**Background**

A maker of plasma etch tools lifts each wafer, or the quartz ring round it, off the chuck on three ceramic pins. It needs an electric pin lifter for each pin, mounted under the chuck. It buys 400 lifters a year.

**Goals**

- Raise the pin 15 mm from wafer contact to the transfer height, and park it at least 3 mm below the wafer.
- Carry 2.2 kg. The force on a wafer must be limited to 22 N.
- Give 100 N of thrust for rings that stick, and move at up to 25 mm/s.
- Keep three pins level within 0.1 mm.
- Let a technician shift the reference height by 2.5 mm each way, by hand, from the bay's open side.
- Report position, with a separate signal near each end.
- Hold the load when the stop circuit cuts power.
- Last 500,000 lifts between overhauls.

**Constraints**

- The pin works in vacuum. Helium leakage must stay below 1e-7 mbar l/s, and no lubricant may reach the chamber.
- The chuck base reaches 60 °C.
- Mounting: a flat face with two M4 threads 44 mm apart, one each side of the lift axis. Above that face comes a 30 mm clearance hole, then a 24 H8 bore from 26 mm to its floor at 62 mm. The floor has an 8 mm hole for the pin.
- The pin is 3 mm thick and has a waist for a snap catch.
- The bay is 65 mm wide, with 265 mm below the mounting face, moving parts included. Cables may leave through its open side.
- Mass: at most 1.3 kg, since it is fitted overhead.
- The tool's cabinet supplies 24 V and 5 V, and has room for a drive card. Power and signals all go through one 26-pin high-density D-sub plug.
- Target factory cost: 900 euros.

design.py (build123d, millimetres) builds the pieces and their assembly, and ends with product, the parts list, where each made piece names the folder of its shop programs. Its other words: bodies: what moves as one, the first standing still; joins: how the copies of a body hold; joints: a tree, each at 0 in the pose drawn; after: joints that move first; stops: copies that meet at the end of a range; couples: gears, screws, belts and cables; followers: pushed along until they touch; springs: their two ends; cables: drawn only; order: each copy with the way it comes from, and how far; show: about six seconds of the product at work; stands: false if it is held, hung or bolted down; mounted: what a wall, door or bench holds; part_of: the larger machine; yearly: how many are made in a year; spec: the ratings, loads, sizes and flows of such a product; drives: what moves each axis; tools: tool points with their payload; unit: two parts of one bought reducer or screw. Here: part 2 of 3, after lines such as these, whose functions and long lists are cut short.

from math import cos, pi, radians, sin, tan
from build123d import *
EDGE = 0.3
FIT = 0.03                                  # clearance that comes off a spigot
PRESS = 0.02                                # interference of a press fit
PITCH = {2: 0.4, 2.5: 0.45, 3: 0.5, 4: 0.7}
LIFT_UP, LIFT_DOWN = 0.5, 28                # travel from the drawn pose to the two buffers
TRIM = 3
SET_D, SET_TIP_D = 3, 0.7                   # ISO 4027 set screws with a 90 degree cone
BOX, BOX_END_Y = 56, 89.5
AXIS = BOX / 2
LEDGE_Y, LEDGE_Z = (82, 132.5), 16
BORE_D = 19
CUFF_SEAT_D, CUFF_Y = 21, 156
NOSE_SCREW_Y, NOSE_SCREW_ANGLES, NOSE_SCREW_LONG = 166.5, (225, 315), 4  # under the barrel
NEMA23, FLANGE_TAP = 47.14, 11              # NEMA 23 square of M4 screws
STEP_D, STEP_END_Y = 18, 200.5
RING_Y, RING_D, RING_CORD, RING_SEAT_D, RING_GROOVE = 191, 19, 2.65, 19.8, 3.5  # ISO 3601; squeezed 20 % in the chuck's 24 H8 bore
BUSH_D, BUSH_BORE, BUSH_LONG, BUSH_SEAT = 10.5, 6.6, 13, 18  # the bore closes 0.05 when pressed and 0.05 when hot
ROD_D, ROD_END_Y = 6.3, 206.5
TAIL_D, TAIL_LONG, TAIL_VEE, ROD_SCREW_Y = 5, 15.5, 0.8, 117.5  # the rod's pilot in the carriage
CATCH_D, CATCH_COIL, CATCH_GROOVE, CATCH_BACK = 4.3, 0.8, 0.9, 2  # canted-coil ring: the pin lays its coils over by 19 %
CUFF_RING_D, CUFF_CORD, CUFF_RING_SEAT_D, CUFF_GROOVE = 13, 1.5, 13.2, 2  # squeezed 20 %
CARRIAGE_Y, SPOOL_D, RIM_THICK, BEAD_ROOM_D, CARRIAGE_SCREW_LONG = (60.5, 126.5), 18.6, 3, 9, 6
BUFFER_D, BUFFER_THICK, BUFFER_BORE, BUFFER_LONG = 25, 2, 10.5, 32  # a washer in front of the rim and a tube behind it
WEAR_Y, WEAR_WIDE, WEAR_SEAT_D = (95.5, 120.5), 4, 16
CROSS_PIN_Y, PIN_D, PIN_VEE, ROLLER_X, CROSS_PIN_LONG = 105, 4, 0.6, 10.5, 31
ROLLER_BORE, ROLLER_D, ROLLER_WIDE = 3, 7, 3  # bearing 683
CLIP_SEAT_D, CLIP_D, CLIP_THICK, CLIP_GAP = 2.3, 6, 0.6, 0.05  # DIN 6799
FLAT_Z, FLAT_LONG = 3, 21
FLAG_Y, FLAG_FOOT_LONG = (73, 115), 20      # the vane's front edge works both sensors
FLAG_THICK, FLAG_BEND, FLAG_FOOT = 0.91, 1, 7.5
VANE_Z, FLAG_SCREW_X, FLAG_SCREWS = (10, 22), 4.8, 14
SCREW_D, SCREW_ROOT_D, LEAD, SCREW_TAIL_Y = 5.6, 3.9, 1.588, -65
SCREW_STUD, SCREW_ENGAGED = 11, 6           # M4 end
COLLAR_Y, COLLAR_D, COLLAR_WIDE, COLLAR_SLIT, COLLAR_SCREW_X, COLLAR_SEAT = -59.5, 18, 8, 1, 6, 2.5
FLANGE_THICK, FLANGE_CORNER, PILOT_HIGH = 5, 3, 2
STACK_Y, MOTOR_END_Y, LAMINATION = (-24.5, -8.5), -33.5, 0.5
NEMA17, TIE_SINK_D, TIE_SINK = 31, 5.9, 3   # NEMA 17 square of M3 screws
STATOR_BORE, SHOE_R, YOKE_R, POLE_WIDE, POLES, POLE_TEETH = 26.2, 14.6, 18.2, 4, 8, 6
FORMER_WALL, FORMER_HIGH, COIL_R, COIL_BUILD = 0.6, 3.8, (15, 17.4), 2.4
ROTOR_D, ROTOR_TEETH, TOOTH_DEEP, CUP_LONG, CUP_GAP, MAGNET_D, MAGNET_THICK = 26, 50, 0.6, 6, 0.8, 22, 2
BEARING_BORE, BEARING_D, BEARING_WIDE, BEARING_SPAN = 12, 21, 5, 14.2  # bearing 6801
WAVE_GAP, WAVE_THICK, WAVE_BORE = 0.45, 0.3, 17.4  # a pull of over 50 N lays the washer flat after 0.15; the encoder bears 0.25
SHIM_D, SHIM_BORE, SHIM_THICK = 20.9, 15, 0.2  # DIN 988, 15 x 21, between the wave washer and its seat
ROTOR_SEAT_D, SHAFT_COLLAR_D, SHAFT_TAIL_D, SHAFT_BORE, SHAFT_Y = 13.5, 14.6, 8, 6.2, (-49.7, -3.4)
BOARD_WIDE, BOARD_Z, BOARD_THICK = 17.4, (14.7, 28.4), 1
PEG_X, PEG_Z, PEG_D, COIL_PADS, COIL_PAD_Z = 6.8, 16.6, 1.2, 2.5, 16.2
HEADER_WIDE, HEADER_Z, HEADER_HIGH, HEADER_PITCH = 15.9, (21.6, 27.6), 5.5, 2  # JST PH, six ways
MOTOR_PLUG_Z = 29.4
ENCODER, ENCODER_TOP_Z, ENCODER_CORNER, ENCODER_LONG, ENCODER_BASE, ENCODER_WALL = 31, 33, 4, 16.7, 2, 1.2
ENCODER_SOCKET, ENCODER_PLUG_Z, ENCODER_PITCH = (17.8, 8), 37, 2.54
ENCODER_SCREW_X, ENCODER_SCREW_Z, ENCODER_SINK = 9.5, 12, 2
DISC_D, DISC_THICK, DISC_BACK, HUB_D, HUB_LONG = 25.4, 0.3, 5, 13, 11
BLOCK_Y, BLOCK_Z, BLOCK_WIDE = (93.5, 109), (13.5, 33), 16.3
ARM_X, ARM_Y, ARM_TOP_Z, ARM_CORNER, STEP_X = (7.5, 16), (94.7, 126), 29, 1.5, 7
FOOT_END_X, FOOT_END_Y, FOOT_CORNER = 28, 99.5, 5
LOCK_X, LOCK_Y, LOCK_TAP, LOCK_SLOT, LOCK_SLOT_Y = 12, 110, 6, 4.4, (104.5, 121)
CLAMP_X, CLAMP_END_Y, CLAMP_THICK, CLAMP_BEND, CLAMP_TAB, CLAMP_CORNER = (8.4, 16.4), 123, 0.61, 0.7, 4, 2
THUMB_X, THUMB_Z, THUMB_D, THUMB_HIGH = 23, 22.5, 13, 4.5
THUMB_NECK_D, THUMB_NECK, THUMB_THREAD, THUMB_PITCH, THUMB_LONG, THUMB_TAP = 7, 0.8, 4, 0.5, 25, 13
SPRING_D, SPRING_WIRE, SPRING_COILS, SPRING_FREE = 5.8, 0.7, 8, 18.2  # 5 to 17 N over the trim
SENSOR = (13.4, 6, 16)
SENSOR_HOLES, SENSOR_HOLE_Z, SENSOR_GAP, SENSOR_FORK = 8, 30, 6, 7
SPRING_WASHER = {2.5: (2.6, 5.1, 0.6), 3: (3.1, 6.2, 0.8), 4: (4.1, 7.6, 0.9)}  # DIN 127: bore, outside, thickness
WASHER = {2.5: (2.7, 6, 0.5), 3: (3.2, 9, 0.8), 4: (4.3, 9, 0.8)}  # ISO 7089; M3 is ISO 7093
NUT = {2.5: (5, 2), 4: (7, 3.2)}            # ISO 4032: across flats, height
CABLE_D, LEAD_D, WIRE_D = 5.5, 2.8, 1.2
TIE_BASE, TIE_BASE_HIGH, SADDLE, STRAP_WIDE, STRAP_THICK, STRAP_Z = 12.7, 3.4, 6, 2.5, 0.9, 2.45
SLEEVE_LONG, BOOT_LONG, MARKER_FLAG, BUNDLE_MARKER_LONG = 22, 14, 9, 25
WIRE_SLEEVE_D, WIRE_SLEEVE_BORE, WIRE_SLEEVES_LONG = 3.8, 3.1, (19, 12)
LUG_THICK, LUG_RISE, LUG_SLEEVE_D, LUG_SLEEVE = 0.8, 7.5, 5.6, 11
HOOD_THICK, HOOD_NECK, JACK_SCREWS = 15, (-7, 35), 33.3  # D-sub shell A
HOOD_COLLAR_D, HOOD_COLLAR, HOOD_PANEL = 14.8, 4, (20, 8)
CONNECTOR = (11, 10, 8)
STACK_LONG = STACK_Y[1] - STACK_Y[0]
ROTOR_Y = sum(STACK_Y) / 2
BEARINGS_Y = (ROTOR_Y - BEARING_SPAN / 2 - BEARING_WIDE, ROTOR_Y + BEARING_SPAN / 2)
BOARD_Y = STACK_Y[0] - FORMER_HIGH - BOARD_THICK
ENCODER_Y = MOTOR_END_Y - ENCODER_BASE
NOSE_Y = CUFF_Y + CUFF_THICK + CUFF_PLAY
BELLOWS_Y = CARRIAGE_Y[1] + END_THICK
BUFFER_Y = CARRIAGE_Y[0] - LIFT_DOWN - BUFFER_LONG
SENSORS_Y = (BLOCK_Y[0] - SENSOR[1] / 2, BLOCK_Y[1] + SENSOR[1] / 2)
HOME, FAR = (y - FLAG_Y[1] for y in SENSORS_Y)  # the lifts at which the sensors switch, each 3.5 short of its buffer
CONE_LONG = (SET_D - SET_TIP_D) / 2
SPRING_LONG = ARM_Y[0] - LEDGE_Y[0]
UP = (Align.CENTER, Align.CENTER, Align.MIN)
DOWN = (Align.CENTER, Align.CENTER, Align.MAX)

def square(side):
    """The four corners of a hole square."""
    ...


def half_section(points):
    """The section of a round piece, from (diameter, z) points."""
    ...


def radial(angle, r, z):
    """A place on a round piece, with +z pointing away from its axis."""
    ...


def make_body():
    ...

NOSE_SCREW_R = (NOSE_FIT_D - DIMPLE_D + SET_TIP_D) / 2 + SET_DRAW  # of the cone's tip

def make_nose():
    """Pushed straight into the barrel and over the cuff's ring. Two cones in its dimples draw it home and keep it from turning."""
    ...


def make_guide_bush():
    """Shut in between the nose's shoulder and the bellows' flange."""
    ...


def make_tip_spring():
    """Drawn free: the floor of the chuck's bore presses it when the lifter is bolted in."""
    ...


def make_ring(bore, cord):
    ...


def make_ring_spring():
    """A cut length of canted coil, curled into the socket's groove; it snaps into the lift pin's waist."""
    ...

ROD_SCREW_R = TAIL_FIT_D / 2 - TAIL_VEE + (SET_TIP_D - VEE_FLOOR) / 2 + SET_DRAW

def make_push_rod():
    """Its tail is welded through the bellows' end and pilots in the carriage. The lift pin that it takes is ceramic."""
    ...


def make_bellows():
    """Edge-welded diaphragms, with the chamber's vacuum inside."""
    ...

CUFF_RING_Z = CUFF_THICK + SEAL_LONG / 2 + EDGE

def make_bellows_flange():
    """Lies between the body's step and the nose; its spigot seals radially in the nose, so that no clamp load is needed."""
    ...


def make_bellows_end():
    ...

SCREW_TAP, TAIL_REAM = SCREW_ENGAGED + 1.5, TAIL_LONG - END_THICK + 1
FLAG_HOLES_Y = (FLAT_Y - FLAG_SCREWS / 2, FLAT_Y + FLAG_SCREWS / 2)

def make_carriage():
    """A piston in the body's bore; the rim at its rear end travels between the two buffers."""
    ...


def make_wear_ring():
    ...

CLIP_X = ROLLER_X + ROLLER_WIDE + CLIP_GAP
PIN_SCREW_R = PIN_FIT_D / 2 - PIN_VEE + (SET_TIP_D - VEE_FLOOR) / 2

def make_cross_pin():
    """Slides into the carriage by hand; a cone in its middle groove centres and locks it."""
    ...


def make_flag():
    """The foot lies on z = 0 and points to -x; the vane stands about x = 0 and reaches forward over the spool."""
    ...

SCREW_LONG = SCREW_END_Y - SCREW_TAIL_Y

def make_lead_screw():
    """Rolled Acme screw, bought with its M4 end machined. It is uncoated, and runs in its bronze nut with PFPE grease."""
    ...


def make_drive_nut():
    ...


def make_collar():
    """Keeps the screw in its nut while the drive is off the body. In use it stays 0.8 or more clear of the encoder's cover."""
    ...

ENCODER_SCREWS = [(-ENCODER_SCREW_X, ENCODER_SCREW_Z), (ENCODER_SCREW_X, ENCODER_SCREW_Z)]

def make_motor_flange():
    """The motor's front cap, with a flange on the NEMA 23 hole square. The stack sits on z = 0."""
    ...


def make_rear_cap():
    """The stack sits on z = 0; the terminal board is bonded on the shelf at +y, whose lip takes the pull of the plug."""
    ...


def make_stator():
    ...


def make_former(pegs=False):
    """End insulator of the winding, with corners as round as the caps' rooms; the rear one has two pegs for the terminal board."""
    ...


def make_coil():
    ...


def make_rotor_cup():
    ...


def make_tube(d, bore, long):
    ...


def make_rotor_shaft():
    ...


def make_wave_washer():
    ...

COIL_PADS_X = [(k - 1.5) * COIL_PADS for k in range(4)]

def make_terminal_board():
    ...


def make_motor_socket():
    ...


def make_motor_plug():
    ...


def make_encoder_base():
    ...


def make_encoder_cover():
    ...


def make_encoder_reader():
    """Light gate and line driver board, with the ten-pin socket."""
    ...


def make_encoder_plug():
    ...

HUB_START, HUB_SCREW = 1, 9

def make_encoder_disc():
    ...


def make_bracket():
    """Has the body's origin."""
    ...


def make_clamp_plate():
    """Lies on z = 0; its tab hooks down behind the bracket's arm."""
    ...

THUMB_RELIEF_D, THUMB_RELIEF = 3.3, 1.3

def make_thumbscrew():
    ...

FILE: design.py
def make_trim_spring():
    with BuildPart() as spring:
        Cylinder(SPRING_D / 2, SPRING_LONG, align=UP)
        Hole(SPRING_D / 2 - SPRING_WIRE)
    return spring.part


def make_sensor():
    """Slot photo sensor; the lead leaves its top face, which is z = 0."""
    with BuildPart() as sensor:
        Box(*SENSOR, align=DOWN)
        chamfer(sensor.edges().group_by(Axis.Z)[-1], EDGE)
        with Locations((0, 0, -SENSOR[2])):
            Box(SENSOR_GAP, SENSOR[1], SENSOR_FORK, align=UP, mode=Mode.SUBTRACT)
        with Locations((0, 0, SENSOR_HOLE_Z - BLOCK_Z[1])), GridLocations(SENSOR_HOLES, 0, 2, 1):
            Cylinder(1.6, SENSOR[1], rotation=(90, 0, 0), mode=Mode.SUBTRACT)
    return sensor.part


# ---------------------------------------------------------------- standard parts

def make_cap_screw(d, long, knurls=0):
    head, key = {2: (3.8, 1.5), 2.5: (4.5, 2), 3: (5.5, 2.5), 4: (7, 3)}[d]
    with BuildPart() as screw:
        revolve(half_section([(0, -long), (0.77 * d, -long), (d, 0.12 * d - long), (d, 0), (head, 0), (head, 0.9 * d), (head - 0.18 * d, d), (0, d)]), Axis.Z)
        with BuildSketch(Plane.XY.offset(d)):
            RegularPolygon(key / 2, 6, major_radius=False)
        extrude(amount=-0.55 * d, mode=Mode.SUBTRACT)
        if knurls:
            with PolarLocations(head / 2, knurls, 180 / knurls):
                Box(0.2, 0.2, 0.8 * d, rotation=(0, 0, 45), align=UP, mode=Mode.SUBTRACT)
    return screw.part


def make_button_screw(long):
    with BuildPart() as screw:
        revolve(half_section([(0, -long), (1.9, -long), (2.5, 0.3 - long), (2.5, 0), (4.7, 0), (4.7, 0.2), (4.3, 0.55), (3.3, 1.1), (1.9, 1.4), (0, 1.4)]), Axis.Z)
        with BuildSketch(Plane.XY.offset(1.4)):
            RegularPolygon(0.75, 6, major_radius=False)
        extrude(amount=-0.85, mode=Mode.SUBTRACT)
    return screw.part


def make_set_screw():
    with BuildPart() as screw:
        revolve(half_section([(0, -3), (1.9, -3), (2.5, -2.7), (2.5, 0), (0, 0)]), Axis.Z)
        with BuildSketch():
            RegularPolygon(0.65, 6, major_radius=False)
        extrude(amount=-1.2, mode=Mode.SUBTRACT)
    return screw.part


def make_nut(d):
    flats, high = NUT[d]
    with BuildPart() as nut:
        with BuildSketch():
            RegularPolygon(flats / 2, 6, major_radius=False)
        extrude(amount=high)
        revolve(half_section([(d, 0), (flats, 0), (1.2 * flats, 0.08 * flats), (1.2 * flats, high - 0.08 * flats), (flats, high), (d, high)]), Axis.Z, mode=Mode.INTERSECT)
    return nut.part


def make_washer(d):
    bore, outside, thick = WASHER[d]
    return make_tube(outside, bore, thick)


def make_spring_washer(d):
    bore, outside, thick = SPRING_WASHER[d]
    with BuildPart() as washer:
        Cylinder(outside / 2, thick, align=UP)
        Hole(bore / 2)
        Box(outside, EDGE, 4 * thick, align=(Align.MIN, Align.CENTER, Align.CENTER), rotation=(25, 0, 220), mode=Mode.SUBTRACT)
    return washer.part


def make_cone_screw(long):
    """Set screw; the tip of its cone stands on z = 0."""
    with BuildPart() as screw:
        revolve(half_section([(0, 0), (SET_TIP_D, 0), (SET_D, CONE_LONG), (SET_D, long - EDGE), (SET_D - 2 * EDGE, long), (0, long)]), Axis.Z)
        with BuildSketch(Plane.XY.offset(long)):
            RegularPolygon(SET_D / 4, 6, major_radius=False)
        extrude(amount=-SET_D / 2, mode=Mode.SUBTRACT)
    return screw.part


def make_e_clip():
    with BuildPart() as clip:
        with BuildSketch():
            Circle(CLIP_D / 2)
            Circle(CLIP_SEAT_D / 2, mode=Mode.SUBTRACT)
            Rectangle(CLIP_D, 0.85 * CLIP_SEAT_D, align=(Align.MIN, Align.CENTER), mode=Mode.SUBTRACT)
        extrude(amount=CLIP_THICK)
    return clip.part


# ---------------------------------------------------------------- harness parts

def make_tie_base():
    with BuildPart() as base:
        with BuildSketch():
            RectangleRounded(TIE_BASE, TIE_BASE, 0.5)
        extrude(amount=1.2)
        with BuildSketch(Plane.XY.offset(1.2)):
            Rectangle(TIE_BASE - 1, TIE_BASE - 1)
        with BuildSketch(Plane.XY.offset(TIE_BASE_HIGH)):
            Rectangle(SADDLE, SADDLE)
        loft()
        with Locations((0, 0, STRAP_Z)), PolarLocations(0, 4):
            Box(TIE_BASE, STRAP_WIDE + 0.4, STRAP_THICK + 0.2, align=DOWN, mode=Mode.SUBTRACT)
            with Locations((SADDLE / 2, 0, 0)):
                Box(TIE_BASE, STRAP_WIDE + 0.4, 2, align=(Align.MIN, Align.CENTER, Align.MIN), mode=Mode.SUBTRACT)
    return base.part


def make_tie(corners, radii, head):
    """A tie drawn tight: the corners and radii of its inside, and its head's place, with +x outward. The cables run along z."""
    with BuildPart() as tie:
        with BuildSketch() as loop:
            Polygon(*corners, align=None)
            for corner, r in zip(corners, radii):
                fillet(loop.vertices().sort_by_distance((*corner, 0))[0], r)
            inside = loop.face()
            offset(amount=STRAP_THICK)
            add(inside, mode=Mode.SUBTRACT)
        extrude(amount=STRAP_WIDE / 2, both=True)
        with BuildSketch():
            with Locations(head):
                RectangleRounded(3.8, 3.8, 0.7)
        extrude(amount=2.2, both=True)
        # Mouth of the pawl
        with Locations(head * Pos(1.9, 0)):
            Box(1.6, 2 * STRAP_THICK, STRAP_WIDE + EDGE, mode=Mode.SUBTRACT)
    return tie.part


def make_pair_tie(d, side):
    """Round two cables side by side."""
    a, b = d + 0.05, d / 2 + 0.05
    return make_tie([(-a, -b), (a, -b), (a, b), (-a, b)], [d / 2] * 4, Pos(side * (a + 2.1), 0) * Rot(0, 0, 90 - 90 * side))


def make_base_tie(leads, side):
    """Through a tie base, over one lead or two. The base stands on y = 0."""
    a, top = SADDLE / 2 + 0.05, TIE_BASE_HIGH + LEAD_D + 0.1
    return make_tie([(-a, STRAP_Z), (a, STRAP_Z), (a, top), (-a, top)], [0.05, 0.05, *[LEAD_D / 2 if leads == 2 else LEAD_D] * 2],
                    Pos(side * (a + 2.1), top - 0.8) * Rot(0, 0, 90 - 90 * side))


BUNDLE_R = CABLE_D / 3 ** 0.5 + 0.03
BUNDLE_D = 2 * BUNDLE_R + CABLE_D + 0.1
BUNDLE_CORNERS = [((BUNDLE_R + CABLE_D + 0.1) * cos(radians(a)), (BUNDLE_R + CABLE_D + 0.1) * sin(radians(a))) for a in (30, 150, 270)]


def make_bundle_tie():
    """Round three cables."""
    return make_tie(BUNDLE_CORNERS, [CABLE_D / 2] * 3, Pos(1.5, BUNDLE_R / 2 + CABLE_D / 2 + 2.2) * Rot(0, 0, 90))


def make_bundle_marker():
    """Label that is wrapped round all three cables."""
    with BuildPart() as marker:
        with BuildSketch() as wrap:
            Polygon(*BUNDLE_CORNERS, align=None)
            fillet(wrap.vertices(), CABLE_D / 2)
            inside = wrap.face()
            offset(amount=EDGE)
            add(inside, mode=Mode.SUBTRACT)
        extrude(amount=BUNDLE_MARKER_LONG)
    return marker.part


def make_lead_marker():
    """Label that is wrapped round a lead and stuck to itself as a flag."""
    with BuildPart() as marker:
        with BuildSketch():
            Circle(LEAD_D / 2 + EDGE)
            Rectangle(MARKER_FLAG + LEAD_D / 2, EDGE, align=(Align.MIN, Align.CENTER))
            Circle(LEAD_D / 2 + 0.05, mode=Mode.SUBTRACT)
        extrude(amount=SLEEVE_LONG)
    return marker.part


def make_lug(bent):
    """Ring lug for M4; the barrel points along +y, or along +z if it is bent up."""
    with BuildPart() as lug:
        with BuildSketch():
            Circle(4)
            Rectangle(3.6, LUG_RISE + 1.6, align=(Align.CENTER, Align.MIN))
            Circle(WASHER[4][0] / 2, mode=Mode.SUBTRACT)
        extrude(amount=LUG_THICK)
        with Locations(lug_barrel(bent)):
            Cylinder(1.8, 6, align=UP)
    return lug.part


def lug_barrel(bent):
    return Location((0, LUG_RISE, 0)) if bent else Location(Plane((0, LUG_RISE, LUG_THICK / 2), z_dir=(0, 1, 0)))


def make_lug_sleeve():
    with BuildPart() as sleeve:
        revolve(half_section([(3.6, 0), (LUG_SLEEVE_D - 0.8, 0), (LUG_SLEEVE_D - 0.8, 5), (LUG_SLEEVE_D, 6), (LUG_SLEEVE_D, LUG_SLEEVE), (3.6, LUG_SLEEVE)]), Axis.Z)
    return sleeve.part


def make_connector(latch):
    """One half of a four-way wire-to-wire connector; it mates on y = 0 and its wires leave toward +y."""
    wide, long, high = CONNECTOR
    with BuildPart() as half:
        Box(wide, long, high, align=(Align.CENTER, Align.MIN, Align.CENTER))
        chamfer(half.edges().filter_by(Axis.Y), 0.5)
        with Locations((0, long, 0)), GridLocations(2.5, 0, 4, 1):
            Box(1.9, 4, 3, mode=Mode.SUBTRACT)
        with Locations((0, long / 2, high / 2)), GridLocations(7, 0, 2, 1):
            Box(0.8, long, 1.4)
        if latch:
            Box(wide - 3, 6, high - 3, align=(Align.CENTER, Align.MAX, Align.CENTER))
            with Locations((0, 7, high / 2)):
                Box(3.6, 2, 1.4, align=UP)
            with Locations((0, 3, high / 2 + 1.4)):
                Box(3.6, 14, 1, align=UP)
            with Locations((0, -3.3, high / 2 + 0.8)):
                Box(3.6, 1.4, 1, align=UP)
        else:
            Box(wide - 3, 6, high - 3, align=(Align.CENTER, Align.MIN, Align.CENTER), mode=Mode.SUBTRACT)
            with Locations((0, 1.5, high / 2)):
                Box(3, 2, 1.3, align=UP)
    return half.part


HOOD_SCREWS = [(12, 30), (-9.5, 20.5)]
HOOD_SHOULDER, HOOD_SCREW_LONG, INSERT_BACK = 17, 10, 10
HOOD_EXIT = Plane((*HOOD_NECK, 0), x_dir=(1, 1, 0), z_dir=(-1, 1, 0))


def make_plug_hood():
    """Die-cast D-sub hood with a 45 degree exit. The mating face is y = 0."""
    u, v = HOOD_NECK
    with BuildPart() as hood:
        with BuildSketch() as side:
            Polygon((-21, 0), (21, 0), (21, HOOD_SHOULDER), (13.5, HOOD_SHOULDER), (13.5, 24), (16, 28), (16, 35), (u + 9.5, v + 1.5),
                    (u + 5.5, v + 5.5), (u - 5.5, v - 5.5), (u - 2.5, v - 8.5), (-13.5, 24), (-13.5, HOOD_SHOULDER), (-21, HOOD_SHOULDER), align=None)
            fillet(side.vertices(), 1)
        extrude(amount=HOOD_THICK / 2, both=True)
        chamfer(hood.edges().group_by(Axis.Z)[0] + hood.edges().group_by(Axis.Z)[-1], 0.7)
        # Seam between the halves
        with BuildSketch():
            add(side.sketch)
            add(offset(side.sketch, -EDGE, mode=Mode.PRIVATE), mode=Mode.SUBTRACT)
        extrude(amount=0.15, both=True, mode=Mode.SUBTRACT)
        with BuildSketch():
            Polygon((-12.4, 0), (12.4, 0), (12.4, 23), (2, 34.5), (-6.5, 26), (-4, 18), (-12.4, 15), align=None)
        extrude(amount=HOOD_THICK / 2 - 1.2, both=True, mode=Mode.SUBTRACT)
        # The exit, and the round collar at its end
        with Locations(HOOD_EXIT):
            Cylinder(BUNDLE_D / 2 + 0.2, 20, mode=Mode.SUBTRACT)
        with BuildSketch(HOOD_EXIT.offset(-HOOD_COLLAR)):
            Circle(HOOD_THICK - 3)
            Circle(HOOD_COLLAR_D / 2, mode=Mode.SUBTRACT)
        extrude(amount=HOOD_COLLAR + 1, mode=Mode.SUBTRACT)
        with GridLocations(JACK_SCREWS, 0, 2, 1):
            Cylinder(1.5, 2 * HOOD_SHOULDER, rotation=(90, 0, 0), mode=Mode.SUBTRACT)
        with Locations(*[Location((*spot, -HOOD_THICK / 2), (180, 0, 0)) for spot in HOOD_SCREWS]):
            CounterBoreHole(1.25, 2.6, 1.4, 13)
        # Grip grooves, and the sunk oval panel above them
        for z in (-HOOD_THICK / 2, HOOD_THICK / 2):
            with Locations((1, 5.5, z)), GridLocations(0, 2.6, 1, 3):
                Box(13, 0.7, 0.8, mode=Mode.SUBTRACT)
            with BuildSketch(Plane.XY.offset(z)), Locations((1, 13.5)):
                SlotOverall(*HOOD_PANEL)
            extrude(amount=EDGE, both=True, mode=Mode.SUBTRACT)
    return hood.part


def d_shape(less):
    with BuildSketch(Plane.XZ) as shell:
        Trapezoid(26.5 - 2 * less, 9 - 2 * less, 80)
        fillet(shell.vertices(), 2.6 - less)
    return shell.sketch


def make_plug_shell():
    with BuildPart() as shell:
        with BuildSketch(Plane.XZ):
            RectangleRounded(39.2, 12.5, 1)
            with GridLocations(JACK_SCREWS, 0, 2, 1):
                Circle(1.5, mode=Mode.SUBTRACT)
        extrude(amount=0.8)
        extrude(d_shape(0), 6.7)
        extrude(d_shape(0.5), 6.7, mode=Mode.SUBTRACT)
    return shell.part


def make_plug_insert():
    """Insulator with 26 pins in three rows."""
    with BuildPart() as insert:
        extrude(d_shape(0.5 - PRESS), 0.8)
        with BuildSketch(Plane.XZ):
            Rectangle(24.8, HOOD_THICK - 2.4)
        extrude(amount=-INSERT_BACK)
        with BuildSketch(Plane.XZ):
            for row, (count, shift) in enumerate(((9, -0.57), (9, 0.57), (8, -0.57))):
                with Locations((shift, (row - 1) * 1.98)), GridLocations(2.29, 0, count, 1):
                    Circle(0.38)
        extrude(amount=6)
    return insert.part


def make_jack_screw():
    """4-40 thumb screw; its knob stands on z = 0."""
    with BuildPart() as screw:
        Cylinder(1.42, HOOD_SHOULDER + 4.5, align=DOWN)
        Cylinder(2.8, 8.5, align=UP)
        chamfer(screw.edges().sort_by(Axis.Z)[-1], 0.6)
        with PolarLocations(2.8, 16):
            Box(0.5, 0.45, 8.5, align=UP, mode=Mode.SUBTRACT)
        with Locations((0, 0, 8.5)):
            Box(6, 0.8, 2, mode=Mode.SUBTRACT)
    return screw.part


# ---------------------------------------------------------------- places

def forward(y, x=0, z=0):
    """A piece's +z toward the nose and its +y up."""
    return Location(Plane((x, y, AXIS + z), x_dir=(-1, 0, 0), z_dir=(0, 1, 0)))


def backward(y, x=0, z=0):
    """A piece's +z toward the motor's rear and its +y up."""
    return Location(Plane((x, y, AXIS + z), x_dir=(1, 0, 0), z_dir=(0, -1, 0)))


def sideways(x, y, way):
    return Location(Plane((x, y, AXIS), x_dir=(0, 1, 0), z_dir=(way, 0, 0)))


def along(at, way, side=(1, 0, 0)):
    """A piece's +z along a cable, and its +x as near to side as it can be."""
    way, side = Vector(way).normalized(), Vector(side)
    return Location(Plane(at, x_dir=side - way * side.dot(way), z_dir=way))


def point(place, x=0, y=0, z=0):
    return (place * Pos(x, y, z)).position


def passing(place, x=0, y=0, z=0, way=(0, 0, 1)):
    """A point of a cable and its direction there, given in a piece's coordinates."""
    at = point(place, x, y, z)
    return at, point(place, *(Vector(x, y, z) + Vector(way))) - at


TOP = AXIS + BOX / 2
BLOCK_TOP = AXIS + BLOCK_Z[1]
BASES = [Pos((STEP_X - BLOCK_WIDE / 2) / 2, 100, BLOCK_TOP), Pos(-8.3, 57, TOP), Pos(-21.5, 83, TOP)]
BASE_TIES = [base * Rot(90, 0, 0) for base in BASES]
LEAD_TIES = [along((-2.5, 77, 63), (-0.25, -1, -0.1)), along((-37, 46, 58), (-0.05, 1, 0), (1, 0, 1.6))]
HARNESS_TIES = [along((-15, 47, 72), (-0.13, 1, 0.03)), along((-38, 150, 82), (-0.45, 0.89, -0.03), (0.8, 0.4, 0.5))]
BUNDLE_TIE = along((-62, 141, 28), (-0.14, 1, 0.16), (1, 0, 0)) * Rot(0, 0, 180)
BUNDLE_MARKER = along((-56.5, 102.5, 26.5), (-0.12, 1, 0)) * Rot(0, 0, 177)
HOOD = Location(Plane((-43.6, 51.4, 18.8), x_dir=(-0.37, -0.6, 0.71), z_dir=(-0.83, -0.13, -0.54)))
BOOT = HOOD * Location(HOOD_EXIT)
ENCODER_SLEEVE = along((3, -30, 76), (-0.25, 1, 0))
ENCODER_LABEL = along((-3.3, -5, 75.8), (-0.28, 1, -0.08))
MOTOR_SLEEVE = along((1.5, -16, 66.5), (-0.15, 1, 0.03))
MOTOR_LABEL = along((-3, 12, 67.8), (-0.24, 1, 0.1))
BRANCH_SLEEVE = along((-66.3, 147, 31), (-0.3, 1, 0.33))
WIRE_SLEEVES = [along((-58.6, 173, 58.3), (0.75, -0.65, -0.1), (0, 0, 1)) * Rot(0, 0, 60), along((-69.7, 171.7, 45), (0.75, 0.1, 0.65), (0, 0, 1))]
LEAD_LABELS = [along((-23.2, 91.5, 60.5), (-0.05, 1, -0.12), (-0.25, 0, -1)), along((-8, 136, 60), (-0.03, 1, -0.14))]
CONNECTORS = [Location(Plane((-36, 143, 54), x_dir=(0.9, 0.43, 0), z_dir=(0, 0, 1))), Location(Plane((-37, 175.5, 54), x_dir=(0.25, 0.97, 0), z_dir=(0, 0, 1)))]
EARTH_SCREW = (NEMA23 / 2, NEMA23 / 2)
EARTH_LUG = backward(-FLANGE_THICK, *EARTH_SCREW) * Rot(0, 0, 12)
FREE_LUG = along((-67.8, 93.5, 12), (0.05, 0.42, 0.9), (0.6, -0.7, 0.3)) * Rot(90, 0, 0)
LUG_SLEEVES = [EARTH_LUG * lug_barrel(True) * Pos(0, 0, 1), FREE_LUG * lug_barrel(False) * Pos(0, 0, 1.6)]
FLANGE_SCREWS = [(-FLANGE_THICK - LUG_THICK * (spot == EARTH_SCREW), *spot) for spot in square(NEMA23)]
SENSOR_SCREWS = [(-SENSOR_HOLES / 2, SENSOR_HOLE_Z), (SENSOR_HOLES / 2, SENSOR_HOLE_Z)]
SENSORS_END_Y = (BLOCK_Y[0] - SENSOR[1], BLOCK_Y[1] + SENSOR[1])
LOCK = Pos(LOCK_X, LOCK_Y, AXIS + ARM_TOP_Z + CLAMP_THICK)

# ---------------------------------------------------------------- wiring

def cable(d, finish, *stops, on_bracket=0):
    """A stop is a point, or a point and a direction. The first on_bracket stops move with the sensor bracket."""
    spots = [Vector(stop[0] if len(stop) == 2 else stop) for stop in stops]
    through = []
    for k, (stop, at) in enumerate(zip(stops, spots)):
        way = Vector(stop[1]) if len(stop) == 2 else (spots[k + 1] - at).normalized() + (at - spots[k - 1]).normalized()
        through.append(["bracket" if k < on_bracket else "frame", [round(v, 2) for v in at], [round(v, 3) for v in way.normalized()]])
    return {"d": d, "finish": finish, "through": through}


def sleeved(place, long=SLEEVE_LONG, x=0, y=0):
    return [passing(place, x, y), passing(place, x, y, long)]


def against(stop):
    return stop[0], -Vector(stop[1])


def core(place, k, count, r, z=0, way=(0, 0, 1)):
    """Where wire k of count leaves a cable's jacket."""
    return passing(place, r * cos(2 * pi * k / count), r * sin(2 * pi * k / count), z, way)


def from_plug(in_boot, in_tie):
    """From the D-sub's contacts through its boot, the marker and the bundle tie; the angles are the cable's place among the three."""
    (x, y), tied = ((BUNDLE_R * cos(radians(a)), BUNDLE_R * sin(radians(a))) for a in (in_boot, in_tie))
    return [passing(HOOD, 5.5 + x, INSERT_BACK, -y, (0, 1, 0)), passing(BOOT, x, y, -7), passing(BOOT, x, y, BOOT_LONG),
            *sleeved(BUNDLE_MARKER, BUNDLE_MARKER_LONG, *tied), passing(BUNDLE_TIE, *tied)]


def to_plug(in_boot, in_tie):
    return [against(stop) for stop in reversed(from_plug(in_boot, in_tie))]


def contact(place, k, end):
    """Contact k of a sensor connector; the wire runs from the sensor toward the harness."""
    return passing(place, (k - 1.5) * 2.5, end * (CONNECTOR[1] - 2), 0, (0, 1, 0))


LEAD_Z, LEAD_X, PAIR_X = TIE_BASE_HIGH + LEAD_D / 2 + 0.05, LEAD_D / 2 + 0.03, CABLE_D / 2 + 0.03
GREY = "#606165 plastic"
LEAD_ENDS = [along((-26.5, 123, 55.8), (-0.3, 1, -0.15)), along((-17, 174, 53.7), (-1, 0.55, -0.1))]
BOARD_TOP = forward(BOARD_Y + BOARD_THICK)
SENSOR_WIRES, BRANCH_WIRES = ("brown", "blue", "black", "white"), (("red", "black", "orange", "green"), ("red", "blue", "black", "yellow"))

home_lead = cable(
    LEAD_D, "black rubber", ((0.6, SENSORS_Y[0], BLOCK_TOP), (0.1, -0.9, 0.4)), passing(LEAD_TIES[0], LEAD_X), passing(BASE_TIES[1], LEAD_X, LEAD_Z),
    (-8.5, 44, 60), (-16, 33.5, 59), (-27, 30.5, 58.3), (-35.5, 36, 57.3), passing(LEAD_TIES[1], -LEAD_X), (-35.5, 59, 58), (-26.5, 72, 60.5),
    against(passing(BASE_TIES[2], -LEAD_X, LEAD_Z)), *sleeved(LEAD_LABELS[0]), passing(LEAD_ENDS[0]), on_bracket=1)
far_lead = cable(
    LEAD_D, "black rubber", ((0, SENSORS_Y[1], BLOCK_TOP), (0, -0.66, 0.75)), passing(BASE_TIES[0], 0, LEAD_Z), (-1.8, 89, 65.3),
    passing(LEAD_TIES[0], -LEAD_X), passing(BASE_TIES[1], -LEAD_X, LEAD_Z), (-11.5, 45, 60), (-17.5, 36.5, 59.5), (-26.5, 33.6, 59.2), (-33.8, 37.9, 59.2),
    passing(LEAD_TIES[1], LEAD_X), (-33, 57.5, 59.7), (-23.7, 70.5, 60.7), against(passing(BASE_TIES[2], LEAD_X, LEAD_Z)), (-15.5, 108, 60.5),
    *sleeved(LEAD_LABELS[1]), (-11, 167, 55.2), passing(LEAD_ENDS[1]), on_bracket=2)
encoder_cable = cable(
    CABLE_D, GREY, *sleeved(ENCODER_SLEEVE), *sleeved(ENCODER_LABEL), passing(HARNESS_TIES[0], -PAIR_X), (-19.5, 70, 72.5), (-21.5, 95, 74),
    (-28, 121, 77.5), passing(HARNESS_TIES[1], -PAIR_X), (-47, 164, 77), (-52.5, 177.5, 68.8), (-56, 182, 56), (-57.5, 175.5, 41.7), (-59.5, 160, 33.7),
    *to_plug(90, 150))
motor_cable = cable(
    CABLE_D, GREY, *sleeved(MOTOR_SLEEVE), *sleeved(MOTOR_LABEL), passing(HARNESS_TIES[0], PAIR_X), (-15, 70, 76), (-18, 95, 80.5),
    (-24.5, 123, 83.5), passing(HARNESS_TIES[1], PAIR_X), (-44.5, 164, 83), (-55, 175, 76), (-63.5, 179, 59), (-65, 173, 40), (-63.5, 159, 28.5),
    *to_plug(210, 270))
branch_cable = cable(CABLE_D, GREY, *from_plug(330, 30), *sleeved(BRANCH_SLEEVE))
motor_wires = [
    cable(WIRE_D, f"{colour} plastic", passing(BOARD_TOP, (pin - 3.5) * HEADER_PITCH, MOTOR_PLUG_Z - 1.5, HEADER_HIGH / 2, (0, 1, 0)), core(MOTOR_SLEEVE, k, 5, 1.5))
    for k, (pin, colour) in enumerate(((1, "black"), (3, "red"), (4, "brown"), (6, "white")))]
encoder_wires = [
    cable(WIRE_D, f"{colour} plastic",
          passing(backward(ENCODER_Y), column * ENCODER_PITCH, ENCODER_PLUG_Z - 1.5, (ENCODER_SOCKET[1] + row * ENCODER_PITCH) / 2, (0, 1, 0)),
          core(ENCODER_SLEEVE, k, 7, 1.6))
    for k, (column, row, colour) in enumerate(((2, -1, "white"), (1, -1, "white"), (0, -1, "white"), (-2, -1, "black"), (0, 1, "brown"), (2, 1, "red")))]
sensor_wires = [
    cable(0.9, f"{colour} plastic", core(end, k, 4, 0.7), contact(place, k, -1))
    for end, place in zip(LEAD_ENDS, CONNECTORS) for k, colour in enumerate(SENSOR_WIRES)]
BRANCH_BOWS = [[along((-72.4, 171, 54.5), (0.35, 0.25, 0.9), (-1, 0, 0)) * Rot(0, 0, 150)], []]
branch_wires = [
    cable(WIRE_D, f"{colour} plastic", core(BRANCH_SLEEVE, 2 + k + 4 * n, 9, 1.9, SLEEVE_LONG), *[core(bow, k, 4, 1.1) for bow in BRANCH_BOWS[n]],
          *[core(WIRE_SLEEVES[n], k, 4, 0.87, z) for z in (0, WIRE_SLEEVES_LONG[n])], against(contact(CONNECTORS[n], k, 1)))
    for n, colours in enumerate(BRANCH_WIRES) for k, colour in enumerate(colours)]
drain_wires = [
    cable(WIRE_D, "green plastic", core(ENCODER_SLEEVE, 6, 7, 1.6, 0, (0, 0, -1)), (4.5, -40, 75.5), (9, -44.2, 72), (13.5, -40, 68), (17, -29, 62),
          passing(LUG_SLEEVES[0], 0.7, 0, LUG_SLEEVE, (0, 0, -1)), passing(LUG_SLEEVES[0], 0.7, 0, 5, (0, 0, -1))),
    cable(WIRE_D, "green plastic", core(MOTOR_SLEEVE, 4, 5, 1.5, 0, (0, 0, -1)), (6, -24, 67), (12.5, -27, 63), (18.5, -24, 59.5),
          passing(LUG_SLEEVES[0], -0.7, 0, LUG_SLEEVE, (0, 0, -1)), passing(LUG_SLEEVES[0], -0.7, 0, 5, (0, 0, -1))),
    cable(WIRE_D, "green plastic", core(BRANCH_SLEEVE, 1, 9, 1.9, SLEEVE_LONG), (-69.3, 170, 39.3), (-68, 167.5, 42.3), (-66, 157, 46.5), (-58, 147, 46), (-53, 138, 44),
          (-57, 123.5, 42), (-64.5, 110, 39), passing(LUG_SLEEVES[1], 0, 0, LUG_SLEEVE, (0, 0, -1)), passing(LUG_SLEEVES[1], 0, 0, 4.4, (0, 0, -1)))]

coil_leads = [
    cable(0.3, "copper", passing(BOARD_TOP * Rot(0, 0, angles[0]), sum(COIL_R) / 2, 0, 0.7, (0, 1 if angles[0] < 90 else -1, 0)),
          *[tuple(point(BOARD_TOP * Rot(0, 0, a), COIL_R[0] + EDGE, 0, 0.4)) for a in angles[1:]], passing(BOARD_TOP, x, COIL_PAD_Z, 0.1, (-1 if angles[0] < 90 else 1, 0.2, -0.1)))
    for x, angles in zip(COIL_PADS_X, ((135, 115), (100,), (0, 25, 50, 72), (45, 65)))]

if __name__ == "__main__":
    coil, cup, sensor, tie_base, wear_ring = make_coil(), make_rotor_cup(), make_sensor(), make_tie_base(), make_wear_ring()
    inner_ring, outer_ring = make_tube(14.9, BEARING_BORE, BEARING_WIDE), make_tube(BEARING_D, 15, BEARING_WIDE)
    roller, clip, jack_screw, lug_sleeve = make_tube(ROLLER_D, ROLLER_BORE, ROLLER_WIDE), make_e_clip(), make_jack_screw(), make_lug_sleeve()
    tie_screw, flange_screw, sensor_screw, flag_screw = make_cap_screw(3, 30), make_cap_screw(4, 16, 28), make_cap_screw(2.5, 35), make_cap_screw(2, 6)
    encoder_screw, hood_screw, sensor_nut = make_button_screw(18), make_button_screw(HOOD_SCREW_LONG), make_nut(2.5)
    nose_screw, carriage_screw = make_cone_screw(NOSE_SCREW_LONG), make_cone_screw(CARRIAGE_SCREW_LONG)
    washer, spring_washer = {d: make_washer(d) for d in WASHER}, {d: make_spring_washer(d) for d in WASHER}
    lead_tie, harness_tie, base_tie = make_pair_tie(LEAD_D, -1), make_pair_tie(CABLE_D, -1), make_base_tie(2, -1)
    sleeve, label = make_tube(CABLE_D + 1.5, CABLE_D + 0.1, SLEEVE_LONG), make_tube(CABLE_D + 0.7, CABLE_D + 0.1, SLEEVE_LONG)
    lead_label, connector_plug, connector_socket = make_lead_marker(), make_connector(True), make_connector(False)
    assembly = Compound(children=[
        Pos(0, 0, AXIS) * make_body(),  # Body-1
        forward(NOSE_Y) * make_nose(),  # Nose-1
        forward(RING_Y) * make_ring(RING_SEAT_D, RING_CORD),  # Nose ring-1
        forward(STEP_END_Y) * make_tip_spring(),  # Tip spring-1
        forward(NOSE_Y + BUSH_SEAT - BUSH_LONG) * make_guide_bush(),  # Guide bush-1
        *[forward(0) * radial(angle, NOSE_SCREW_R, NOSE_SCREW_Y) * nose_screw for angle in NOSE_SCREW_ANGLES],  # Nose screw
        forward(BELLOWS_Y) * make_push_rod(),  # Push rod-1
        forward(ROD_END_Y - CATCH_BACK) * make_ring_spring(),  # Ring spring-1
        forward(CUFF_Y) * make_bellows_flange(),  # Bellows flange-1
        forward(CUFF_Y + CUFF_RING_Z) * make_ring(CUFF_RING_D, CUFF_CORD),  # Cuff ring-1
        forward(BELLOWS_Y) * make_bellows(),  # Bellows-1
        forward(CARRIAGE_Y[1]) * make_bellows_end(),  # Bellows end-1
        forward(CARRIAGE_Y[0]) * make_carriage(),  # Carriage-1
        forward(0) * radial(270, PIN_SCREW_R, CROSS_PIN_Y) * carriage_screw,  # Carriage screw-1
        forward(0) * radial(90, ROD_SCREW_R, ROD_SCREW_Y) * carriage_screw,  # Carriage screw-2
        forward(CARRIAGE_Y[0] + RIM_THICK) * make_tube(BUFFER_D, BORE_D, BUFFER_THICK),  # Upper buffer-1
        forward(BUFFER_Y) * make_tube(BUFFER_D, BUFFER_BORE, BUFFER_LONG),  # Lower buffer-1
        *[forward(y + 0.07) * wear_ring for y in WEAR_Y],  # Wear ring
        sideways(0, CROSS_PIN_Y, 1) * make_cross_pin(),  # Cross pin-1
        *[sideways(way * ROLLER_X, CROSS_PIN_Y, way) * roller for way in (1, -1)],  # Roller
        *[sideways(way * (CLIP_X + CLIP_GAP), CROSS_PIN_Y, way) * clip for way in (1, -1)],  # Roller clip
        Pos(0, FLAG_Y[0], AXIS + FLAT_Z) * make_flag(),  # Flag-1
        *[Pos(-FLAG_SCREW_X, y, AXIS + FLAT_Z + FLAG_THICK) * flag_screw for y in FLAG_HOLES_Y],  # Flag screw
        forward(SCREW_TAIL_Y) * make_lead_screw(),  # Lead screw-1
        backward(CARRIAGE_Y[0]) * make_nut(4),  # Jam nut-1
        forward(COLLAR_Y) * make_collar(),  # Collar-1
        Pos(COLLAR_SCREW_X, COLLAR_Y + COLLAR_WIDE / 2, AXIS + COLLAR_SEAT) * make_cap_screw(2.5, 8),  # Collar screw-1
        backward(STACK_Y[1]) * make_motor_flange(),  # Motor flange-1
        forward(STACK_Y[0]) * make_rear_cap(),  # Rear cap-1
        forward(STACK_Y[0]) * make_stator(),  # Stator-1
        forward(STACK_Y[1]) * make_former(),  # Front former-1
        backward(STACK_Y[0]) * make_former(True),  # Rear former-1
        *[forward(ROTOR_Y) * Rot(0, 0, k * 360 / POLES) * coil for k in range(POLES)],  # Coil
        forward(BOARD_Y) * make_terminal_board(),  # Terminal board-1
        forward(BOARD_Y + BOARD_THICK) * make_motor_socket(),  # Motor socket-1
        forward(BOARD_Y + BOARD_THICK) * make_motor_plug(),  # Motor plug-1
        forward(SHAFT_Y[0]) * make_rotor_shaft(),  # Rotor shaft-1
        forward(SHAFT_Y[1]) * make_drive_nut(),  # Drive nut-1
        forward(ROTOR_Y + CUP_GAP / 2) * cup,  # Rotor cup-1
        backward(ROTOR_Y - CUP_GAP / 2) * Rot(0, 0, 180 / ROTOR_TEETH) * cup,  # Rotor cup-2
        forward(ROTOR_Y - MAGNET_THICK / 2) * make_tube(MAGNET_D, ROTOR_SEAT_D + 0.5, MAGNET_THICK),  # Rotor magnet-1
        *[forward(y) * inner_ring for y in BEARINGS_Y],  # Inner ring
        *[forward(y) * outer_ring for y in BEARINGS_Y],  # Outer ring
        forward(BEARINGS_Y[1] + BEARING_WIDE) * make_wave_washer(),  # Wave washer-1
        forward(BEARINGS_Y[1] + BEARING_WIDE + WAVE_GAP) * make_tube(SHIM_D, SHIM_BORE, SHIM_THICK),  # Bearing shim-1
        *[backward(MOTOR_END_Y + TIE_SINK, *spot) * tie_screw for spot in square(NEMA17)],  # Tie screw
        *[backward(*spot) * washer[4] for spot in FLANGE_SCREWS],  # Flange washer
        *[backward(*spot) * Pos(0, 0, WASHER[4][2]) * spring_washer[4] for spot in FLANGE_SCREWS],  # Flange spring washer
        *[backward(*spot) * Pos(0, 0, WASHER[4][2] + SPRING_WASHER[4][2]) * flange_screw for spot in FLANGE_SCREWS],  # Flange screw
        backward(MOTOR_END_Y) * make_encoder_base(),  # Encoder base-1
        backward(ENCODER_Y) * make_encoder_disc(),  # Encoder disc-1
        Location((0, ENCODER_Y - HUB_SCREW, AXIS - (SHAFT_TAIL_D - FIT) / 2 - 3), (180, 0, 0)) * make_set_screw(),  # Hub screw-1
        backward(ENCODER_Y) * make_encoder_reader(),  # Encoder reader-1
        backward(ENCODER_Y) * make_encoder_cover(),  # Encoder cover-1
        backward(ENCODER_Y) * make_encoder_plug(),  # Encoder plug-1
        *[backward(MOTOR_END_Y - ENCODER_LONG + ENCODER_SINK, *spot) * encoder_screw for spot in ENCODER_SCREWS],  # Encoder screw
        Pos(0, 0, AXIS) * make_bracket(),  # Sensor bracket-1
        *[Pos(0, y, BLOCK_TOP) * sensor for y in SENSORS_Y],  # Sensor
        *[forward(SENSORS_END_Y[1], *spot) * washer[2.5] for spot in SENSOR_SCREWS],  # Sensor washer
        *[backward(SENSORS_END_Y[0], *spot) * washer[2.5] for spot in SENSOR_SCREWS],  # Sensor washer
        *[forward(SENSORS_END_Y[1] + WASHER[2.5][2], *spot) * spring_washer[2.5] for spot in SENSOR_SCREWS],  # Sensor spring washer
        *[forward(SENSORS_END_Y[1] + WASHER[2.5][2] + SPRING_WASHER[2.5][2], *spot) * sensor_screw for spot in SENSOR_SCREWS],  # Sensor screw
        *[backward(SENSORS_END_Y[0] - WASHER[2.5][2], *spot) * sensor_nut for spot in SENSOR_SCREWS],  # Sensor nut
        Pos(CLAMP_X[0], ARM_Y[0], AXIS + ARM_TOP_Z) * make_clamp_plate(),  # Clamp plate-1
        LOCK * washer[3],  # Lock washer-1
        LOCK * Pos(0, 0, WASHER[3][2]) * spring_washer[3],  # Lock spring washer-1
        LOCK * Pos(0, 0, WASHER[3][2] + SPRING_WASHER[3][2]) * make_cap_screw(3, 20),  # Lock screw-1
        forward(FOOT_END_Y, THUMB_X, THUMB_Z) * make_thumbscrew(),  # Thumbscrew-1
        forward(LEDGE_Y[0], THUMB_X, THUMB_Z) * make_trim_spring(),  # Trim spring-1
        *[place * tie_base for place in BASES],  # Tie base
        BASE_TIES[0] * make_base_tie(1, 1),  # Bracket tie-1
        *[place * base_tie for place in BASE_TIES[1:]],  # Base tie
        *[place * lead_tie for place in LEAD_TIES],  # Lead tie
        *[place * harness_tie for place in HARNESS_TIES],  # Harness tie
        BUNDLE_TIE * make_bundle_tie(),  # Bundle tie-1
        *[place * sleeve for place in (ENCODER_SLEEVE, MOTOR_SLEEVE, BRANCH_SLEEVE)],  # Shrink sleeve
        *[place * label for place in (ENCODER_LABEL, MOTOR_LABEL)],  # Cable marker
        BUNDLE_MARKER * make_bundle_marker(),  # Bundle marker-1
        *[place * lead_label for place in LEAD_LABELS],  # Lead marker
        WIRE_SLEEVES[0] * make_tube(WIRE_SLEEVE_D, WIRE_SLEEVE_BORE, WIRE_SLEEVES_LONG[0]),  # Long wire sleeve-1
        WIRE_SLEEVES[1] * make_tube(WIRE_SLEEVE_D, WIRE_SLEEVE_BORE, WIRE_SLEEVES_LONG[1]),  # Short wire sleeve-1
        *[place * Rot(0, 0, 180) * connector_plug for place in CONNECTORS],  # Sensor plug
        *[place * connector_socket for place in CONNECTORS],  # Sensor socket
        EARTH_LUG * make_lug(True),  # Earth lug-1
        FREE_LUG * make_lug(False),  # Shield lug-1
        *[place * lug_sleeve for place in LUG_SLEEVES],  # Lug sleeve
        HOOD * make_plug_hood(),  # Plug hood-1
        HOOD * make_plug_shell(),  # Plug shell-1
        HOOD * make_plug_insert(),  # Plug insert-1
        *[HOOD * Location((u, HOOD_SHOULDER, 0), (-90, 0, 0)) * jack_screw for u in (-JACK_SCREWS / 2, JACK_SCREWS / 2)],  # Jack screw
        *[HOOD * Location((*spot, 1.4 - HOOD_THICK / 2), (180, 0, 0)) * hood_screw for spot in HOOD_SCREWS],  # Hood screw
        BOOT * make_tube(BUNDLE_D + 1, BUNDLE_D, BOOT_LONG),  # Plug boot-1
    ])


def copies(name, count, first=1):
    return [f"{name}-{k}" for k in range(first, first + count)]


def made(folder, material, finish, **more):
    return {"folder": folder, "material": material, "finish": finish, **more}


def bought(name, material, finish, grams=None, **more):
    return {"bought": name, "material": material, "finish": finish, **({"grams": grams} if grams else {}), **more}


def standard(name):
    return {"bought": name, "finish": "stainless steel"}


def thread(male, d, pitch, start, end):
    return {"male": male, "d": d, "pitch": pitch, "from": list(start), "to": list(end)}


def axial(male, d, pitch, z0, z1, x=0, y=0):
    return thread(male, d, pitch, (x, y, z0), (x, y, z1))


def cone_screw(long):
    return bought(f"ISO 4027 cone-point set screw M{SET_D}x{long}", "stainless steel 304", "stainless steel", threads=[axial(True, SET_D, PITCH[SET_D], CONE_LONG, long)])


def put(names, way=None, travel=30, **more):
    return {"put": [names] if isinstance(names, str) else names, **({"from": way, "travel": travel} if way else {}), **more}


ALUMINIUM, STAINLESS, BLACK, NYLON = "aluminium 6061-T6", "stainless steel 303", "black anodised", "#e9e6d2 plastic"
WINDING = f"wound stator for a NEMA 17 hybrid stepper motor, 2 phases, 1.8 deg, 1.5 A, 1.3 ohm, stack {STACK_LONG:g} +-0.1 long"
ROTOR = "magnet rotor for a NEMA 17 hybrid stepper motor, 50 teeth"
SCREW_SET = "lead screw 5.6 x 1.588 with bronze nut, greased, M4 end"
BELLOWS = "edge-welded bellows 17.5 x 9, AM350, 72 folds, 46 free, 22 to 58 long, with flange and end piece"
ENCODER_KIT = "optical encoder kit 31 x 48.5 for an 8 mm shaft"
DSUB = "D-sub plug HD26 with metal hood and jack screws, 3 A a pin"
FRONT, REAR, ABOVE, BELOW, RIGHT, LEFT = [0, 1, 0], [0, -1, 0], [0, 0, 1], [0, 0, -1], [1, 0, 0], [-1, 0, 0]
STATOR_PARTS = ["Stator-1", "Front former-1", "Rear former-1", *copies("Coil", POLES)]
ROTOR_PARTS = ["Rotor cup-1", "Rotor cup-2", "Rotor magnet-1"]
DSUB_PARTS = ["Plug hood-1", "Plug shell-1", "Plug insert-1", *copies("Jack screw", 2), *copies("Hood screw", 2)]
SENSOR_FIXINGS = [*copies("Sensor washer", 4), *copies("Sensor spring washer", 2), *copies("Sensor screw", 2), *copies("Sensor nut", 2)]
TRIM_TURN = 360 * TRIM / THUMB_PITCH
WAFER = FAR - 15                            # the lift at which the pin meets the wafer

product = {
    "name": "Wafer pin lifter",
    "yearly": 400,
    "part_of": "plasma etch chamber",
    "pieces": {
        "Body": made("body", ALUMINIUM, "aluminium", threads=[
            thread(False, THUMB_THREAD, THUMB_PITCH, (THUMB_X, LEDGE_Y[0], THUMB_Z), (THUMB_X, LEDGE_Y[0] - THUMB_TAP, THUMB_Z))]),
        "Nose": made("nose", ALUMINIUM, BLACK),
        "Guide bush": made("guide_bush", "PTFE", "white plastic"),
        "Push rod": made("push_rod", "stainless steel 316", "stainless steel"),
        "Carriage": made("carriage", ALUMINIUM, BLACK, threads=[axial(False, 4, PITCH[4], 0, SCREW_TAP)]),
        "Cross pin": made("cross_pin", STAINLESS, "stainless steel"),
        "Flag": made("flag", "stainless steel 304", "stainless steel"),
        "Collar": made("collar", ALUMINIUM, "polished aluminium"),
        "Motor flange": made("motor_flange", ALUMINIUM, BLACK),
        "Rear cap": made("rear_cap", ALUMINIUM, BLACK),
        "Rotor shaft": made("rotor_shaft", STAINLESS, "stainless steel"),
        "Terminal board": made("terminal_board", "FR4", "green plastic"),
        "Sensor bracket": made("sensor_bracket", ALUMINIUM, BLACK),
        "Clamp plate": made("clamp_plate", "stainless steel 304", "blackened steel"),
        "Thumbscrew": made("thumbscrew", STAINLESS, "stainless steel", threads=[axial(True, THUMB_THREAD, THUMB_PITCH, -THUMB_LONG, -THUMB_RELIEF)]),
        "Trim spring": made("trim_spring", "stainless steel 304", "stainless steel"),
        "Nose ring": {"bought": f"ORING {RING_D}x{RING_CORD}", "material": "rubber FKM", "finish": "#1c4fc0 rubber"},
        "Cuff ring": {"bought": f"ORING {CUFF_RING_D}x{CUFF_CORD}", "material": "rubber FKM", "finish": "black rubber"},
        "Tip spring": bought("compression spring 1.4 x 16.6 x 7.4, ends closed and ground", "stainless spring steel 301", "blackened steel", flexible=True),
        "Ring spring": bought("canted-coil spring 0.8, cut length, for a 3 mm pin", "stainless spring steel 301", "stainless steel", flexible=True),
        "Bellows": bought(BELLOWS, "stainless spring steel 301", "stainless steel", 10, flexible=True),
        "Bellows flange": bought(BELLOWS, "stainless steel 316", "stainless steel", 10.5),
        "Bellows end": bought(BELLOWS, "stainless steel 316", "stainless steel", 2.6),
        "Nose screw": cone_screw(NOSE_SCREW_LONG),
        "Carriage screw": cone_screw(CARRIAGE_SCREW_LONG),
        "Upper buffer": bought(f"polyurethane washer {BUFFER_D} x {BORE_D} x {BUFFER_THICK}, 80 Shore A", "TPU", "black rubber"),
        "Lower buffer": bought(f"polyurethane buffer tube {BUFFER_D} x {BUFFER_BORE} x {BUFFER_LONG}, 90 Shore A", "TPU", "black rubber"),
        "Wear ring": bought("split PTFE guide ring 19 x 16 x 4", "PTFE", "#2e2a26 plastic", 0.8, flexible=True),
        "Roller": standard("BEARING 683"),
        "Roller clip": standard("DIN6799 2.3"),
        "Flag screw": standard("ISO4762 M2x6"),
        "Lead screw": bought(SCREW_SET, STAINLESS, "stainless steel", 19, threads=[axial(True, 4, PITCH[4], SCREW_LONG - SCREW_STUD, SCREW_LONG)]),
        "Drive nut": bought(SCREW_SET, "phosphor bronze", "bronze", 6),
        "Jam nut": standard("ISO4032 M4"),
        "Collar screw": standard("ISO4762 M2.5x8"),
        "Stator": bought(WINDING, "electrical steel M400-50A", "#2a2a2c paint", 88),
        "Front former": bought(WINDING, "PA6-GF30", "white plastic", 1),
        "Rear former": bought(WINDING, "PA6-GF30", "white plastic", 1),
        "Coil": bought(WINDING, "copper", "copper", 2.5),
        "Rotor cup": bought(ROTOR, "electrical steel M400-50A", "steel", 16),
        "Rotor magnet": bought(ROTOR, "steel", "nickel", 3.4),
        "Inner ring": standard("BEARING 6801"),
        "Outer ring": standard("BEARING 6801"),
        "Wave washer": bought(f"bearing preload wave washer 20.6 x {WAVE_BORE} x {WAVE_THICK} thick, 4 waves, 50 N at {WAVE_GAP}", "spring steel", "blackened steel", 0.2,
                              flexible=True),
        # Each motor is gauged, and shimmed in steps of 0.05 until its rotor's end float is 0.1 to 0.2
        "Bearing shim": bought(f"DIN 988 shim ring {SHIM_BORE} x {BEARING_D} x {SHIM_THICK}, thickness picked at assembly", "spring steel", "steel"),
        "Motor socket": bought("JST S6B-PH-SM4-TB header, 2 A", "PA6", "#d9d5a8 plastic", 0.4),
        "Motor plug": bought("JST PHR-6 plug, 2 A", "PA6", "white plastic", 0.4),
        "Tie screw": standard("ISO4762 M3x30"),
        "Flange washer": standard("ISO7089 M4"),
        "Flange spring washer": bought("DIN 127 spring washer M4", "stainless steel 304", "stainless steel"),
        "Flange screw": standard("ISO4762 M4x16"),
        "Encoder base": bought(f"{ENCODER_KIT}: base", "PC", "black plastic", 3),
        # The disc is a film on the aluminium hub
        "Encoder disc": bought(f"{ENCODER_KIT}: hub and disc, 1000 lines", ALUMINIUM, "aluminium", 3, threads=[
            thread(False, 2.5, PITCH[2.5], (0, -SHAFT_TAIL_D / 2, HUB_SCREW), (0, -HUB_D / 2, HUB_SCREW))]),
        "Hub screw": standard("ISO4026 M2.5x3"),
        "Encoder reader": bought(f"{ENCODER_KIT}: optical module with line driver board, 5 V 60 mA", "PC", "#141414 plastic", 7),
        "Encoder cover": bought(f"{ENCODER_KIT}: cover", "PC", "#242426 plastic", 5),
        "Encoder plug": bought("latching plug 2 x 5, 2.54 mm", "PA6", "black plastic", 1),
        "Encoder screw": standard("ISO7380 M2.5x18"),
        "Sensor": bought("slot photo sensor PM-U25, 5 to 24 V, 15 mA, NPN, with lead", "PC", "black plastic", 3),
        "Sensor washer": standard("ISO7089 M2.5"),
        "Sensor spring washer": bought("DIN 127 spring washer M2.5", "stainless steel 304", "stainless steel"),
        "Sensor screw": standard("ISO4762 M2.5x35"),
        "Sensor nut": standard("ISO4032 M2.5"),
        "Lock washer": bought("ISO 7093 large washer M3", "stainless steel 304", "stainless steel"),
        "Lock spring washer": bought("DIN 127 spring washer M3", "stainless steel 304", "stainless steel"),
        "Lock screw": standard("ISO4762 M3x20"),
        "Tie base": bought("self-adhesive cable tie base 12.7 x 12.7", "PA6", NYLON),
        **{name: bought(f"cable tie 2.5 x {long}", "PA6", NYLON, flexible=True)
           for name, long in (("Bracket tie", 60), ("Base tie", 70), ("Lead tie", 50), ("Harness tie", 80), ("Bundle tie", 100))},
        "Shrink sleeve": bought("heat-shrink sleeve 9.5 x 22", "TPE", "black rubber"),
        "Plug boot": bought("heat-shrink sleeve 19 x 14", "TPE", "black rubber"),
        "Cable marker": bought("wrap-round cable marker 22 x 40", "PVC", "#dcdcde plastic"),
        "Bundle marker": bought(f"wrap-round cable marker {BUNDLE_MARKER_LONG} x 60", "PVC", "#c4c5c8 plastic"),
        **{name: bought(f"heat-shrink sleeve 4.8 x {long}", "TPE", "#efece0 rubber")
           for name, long in zip(("Long wire sleeve", "Short wire sleeve"), WIRE_SLEEVES_LONG)},
        "Lead marker": bought("cable marker flag 22 x 30", "PVC", "#dcdcde plastic"),
        "Sensor plug": bought("wire-to-wire connector plug, 4 ways, 2.5 mm", "PA6", NYLON),
        "Sensor socket": bought("wire-to-wire connector socket, 4 ways, 2.5 mm", "PA6", NYLON),
        "Earth lug": bought("insulated ring lug M4", "copper", "tin"),
        "Shield lug": bought("insulated ring lug M4", "copper", "tin"),
        "Lug sleeve": bought("insulated ring lug M4", "PA6", "#a3222a plastic"),
        "Plug hood": bought(DSUB, "zinc", "nickel", 42, threads=[axial(False, 2.5, PITCH[2.5], 0, 5.5, *spot) for spot in HOOD_SCREWS]),
        "Plug shell": bought(DSUB, "steel DC01", "nickel", 3),
        "Plug insert": bought(DSUB, "PBT-GF30", "black plastic", 5),
        "Jack screw": bought(DSUB, "steel", "zinc steel", 2.5),
        "Hood screw": bought(DSUB, "steel", "zinc steel", 0.5, threads=[axial(True, 2.5, PITCH[2.5], 0, -HOOD_SCREW_LONG)]),
    },
    "bodies": {
        "frame": ["Body-1"],
        "slide": ["Carriage-1", "Push rod-1", "Ring spring-1", "Bellows end-1", "Upper buffer-1", "Cross pin-1", "Flag-1", "Lead screw-1", "Jam nut-1",
                  "Collar-1", "Collar screw-1", *copies("Carriage screw", 2), *copies("Wear ring", 2), *copies("Roller", 2), *copies("Roller clip", 2),
                  *copies("Flag screw", 2)],
        "rotor": ["Rotor shaft-1", "Drive nut-1", *ROTOR_PARTS, *copies("Inner ring", 2), "Encoder disc-1", "Hub screw-1"],
        "bracket": ["Sensor bracket-1", "Clamp plate-1", *copies("Sensor", 2), *SENSOR_FIXINGS, "Tie base-1", "Bracket tie-1"],
        "thumbscrew": ["Thumbscrew-1"],
        "lock screw": ["Lock screw-1"],
    },
    # No thread lies in the vacuum; every screw has thread locker or a spring washer
    "joins": [
        ["Guide bush-1", "Nose-1", "press"], ["Tip spring-1", "Nose-1", "press"],
        ["Push rod-1", "Bellows end-1", "weld"],  # by laser, right through the end piece, so that no air is trapped
        ["Upper buffer-1", "Carriage-1", "glue"], ["Lower buffer-1", "Motor flange-1", "glue"],
        ["Collar-1", "Lead screw-1", "clamp"],
        *[[part, "Rotor shaft-1", "glue"] for part in ("Drive nut-1", *copies("Rotor cup", 2))],
        *[[ring, "Rotor shaft-1", "press"] for ring in copies("Inner ring", 2)],
        ["Terminal board-1", "Rear former-1", "glue"], ["Terminal board-1", "Rear cap-1", "glue"], ["Motor socket-1", "Terminal board-1", "solder"],
        ["Motor plug-1", "Motor socket-1", "press"], ["Plug insert-1", "Plug shell-1", "crimp"],
        ["Encoder plug-1", "Encoder reader-1", "press"],  # it also has a latch
        ["Tie base-1", "Sensor bracket-1", "glue"], ["Tie base-2", "Body-1", "glue"], ["Tie base-3", "Body-1", "glue"],
        ["Bracket tie-1", "Tie base-1", "tie"], ["Base tie-1", "Tie base-2", "tie"], ["Base tie-2", "Tie base-3", "tie"],
        *[[f"Sensor plug-{k}", f"Sensor socket-{k}", "snap"] for k in (1, 2)],
    ],
    "joints": [
        {"name": "lift", "type": "slide", "on": "frame", "moves": "slide", "at": [0, CROSS_PIN_Y, AXIS], "axis": FRONT, "range": [-LIFT_DOWN, LIFT_UP]},
        {"name": "rotor", "type": "hinge", "on": "frame", "moves": "rotor", "at": [0, ROTOR_Y, AXIS], "axis": FRONT},
        # Two turns of the lock screw slacken its spring washer. The two ranges below are those of use; turned on, both screws come out
        {"name": "lock", "type": "screw", "on": "frame", "moves": "lock screw", "at": [LOCK_X, LOCK_Y, AXIS + LEDGE_Z], "axis": ABOVE,
         "pitch": PITCH[3], "range": [0, 900]},
        {"name": "thumbscrew", "type": "screw", "on": "frame", "moves": "thumbscrew", "at": [THUMB_X, LEDGE_Y[0], AXIS + THUMB_Z], "axis": FRONT,
         "pitch": THUMB_PITCH, "range": [-TRIM_TURN, TRIM_TURN], "after": {"lock": 720}},
        {"name": "trim", "type": "slide", "on": "frame", "moves": "bracket", "at": [LOCK_X, LOCK_Y, AXIS + LEDGE_Z], "axis": FRONT, "range": [-TRIM, TRIM]},
    ],
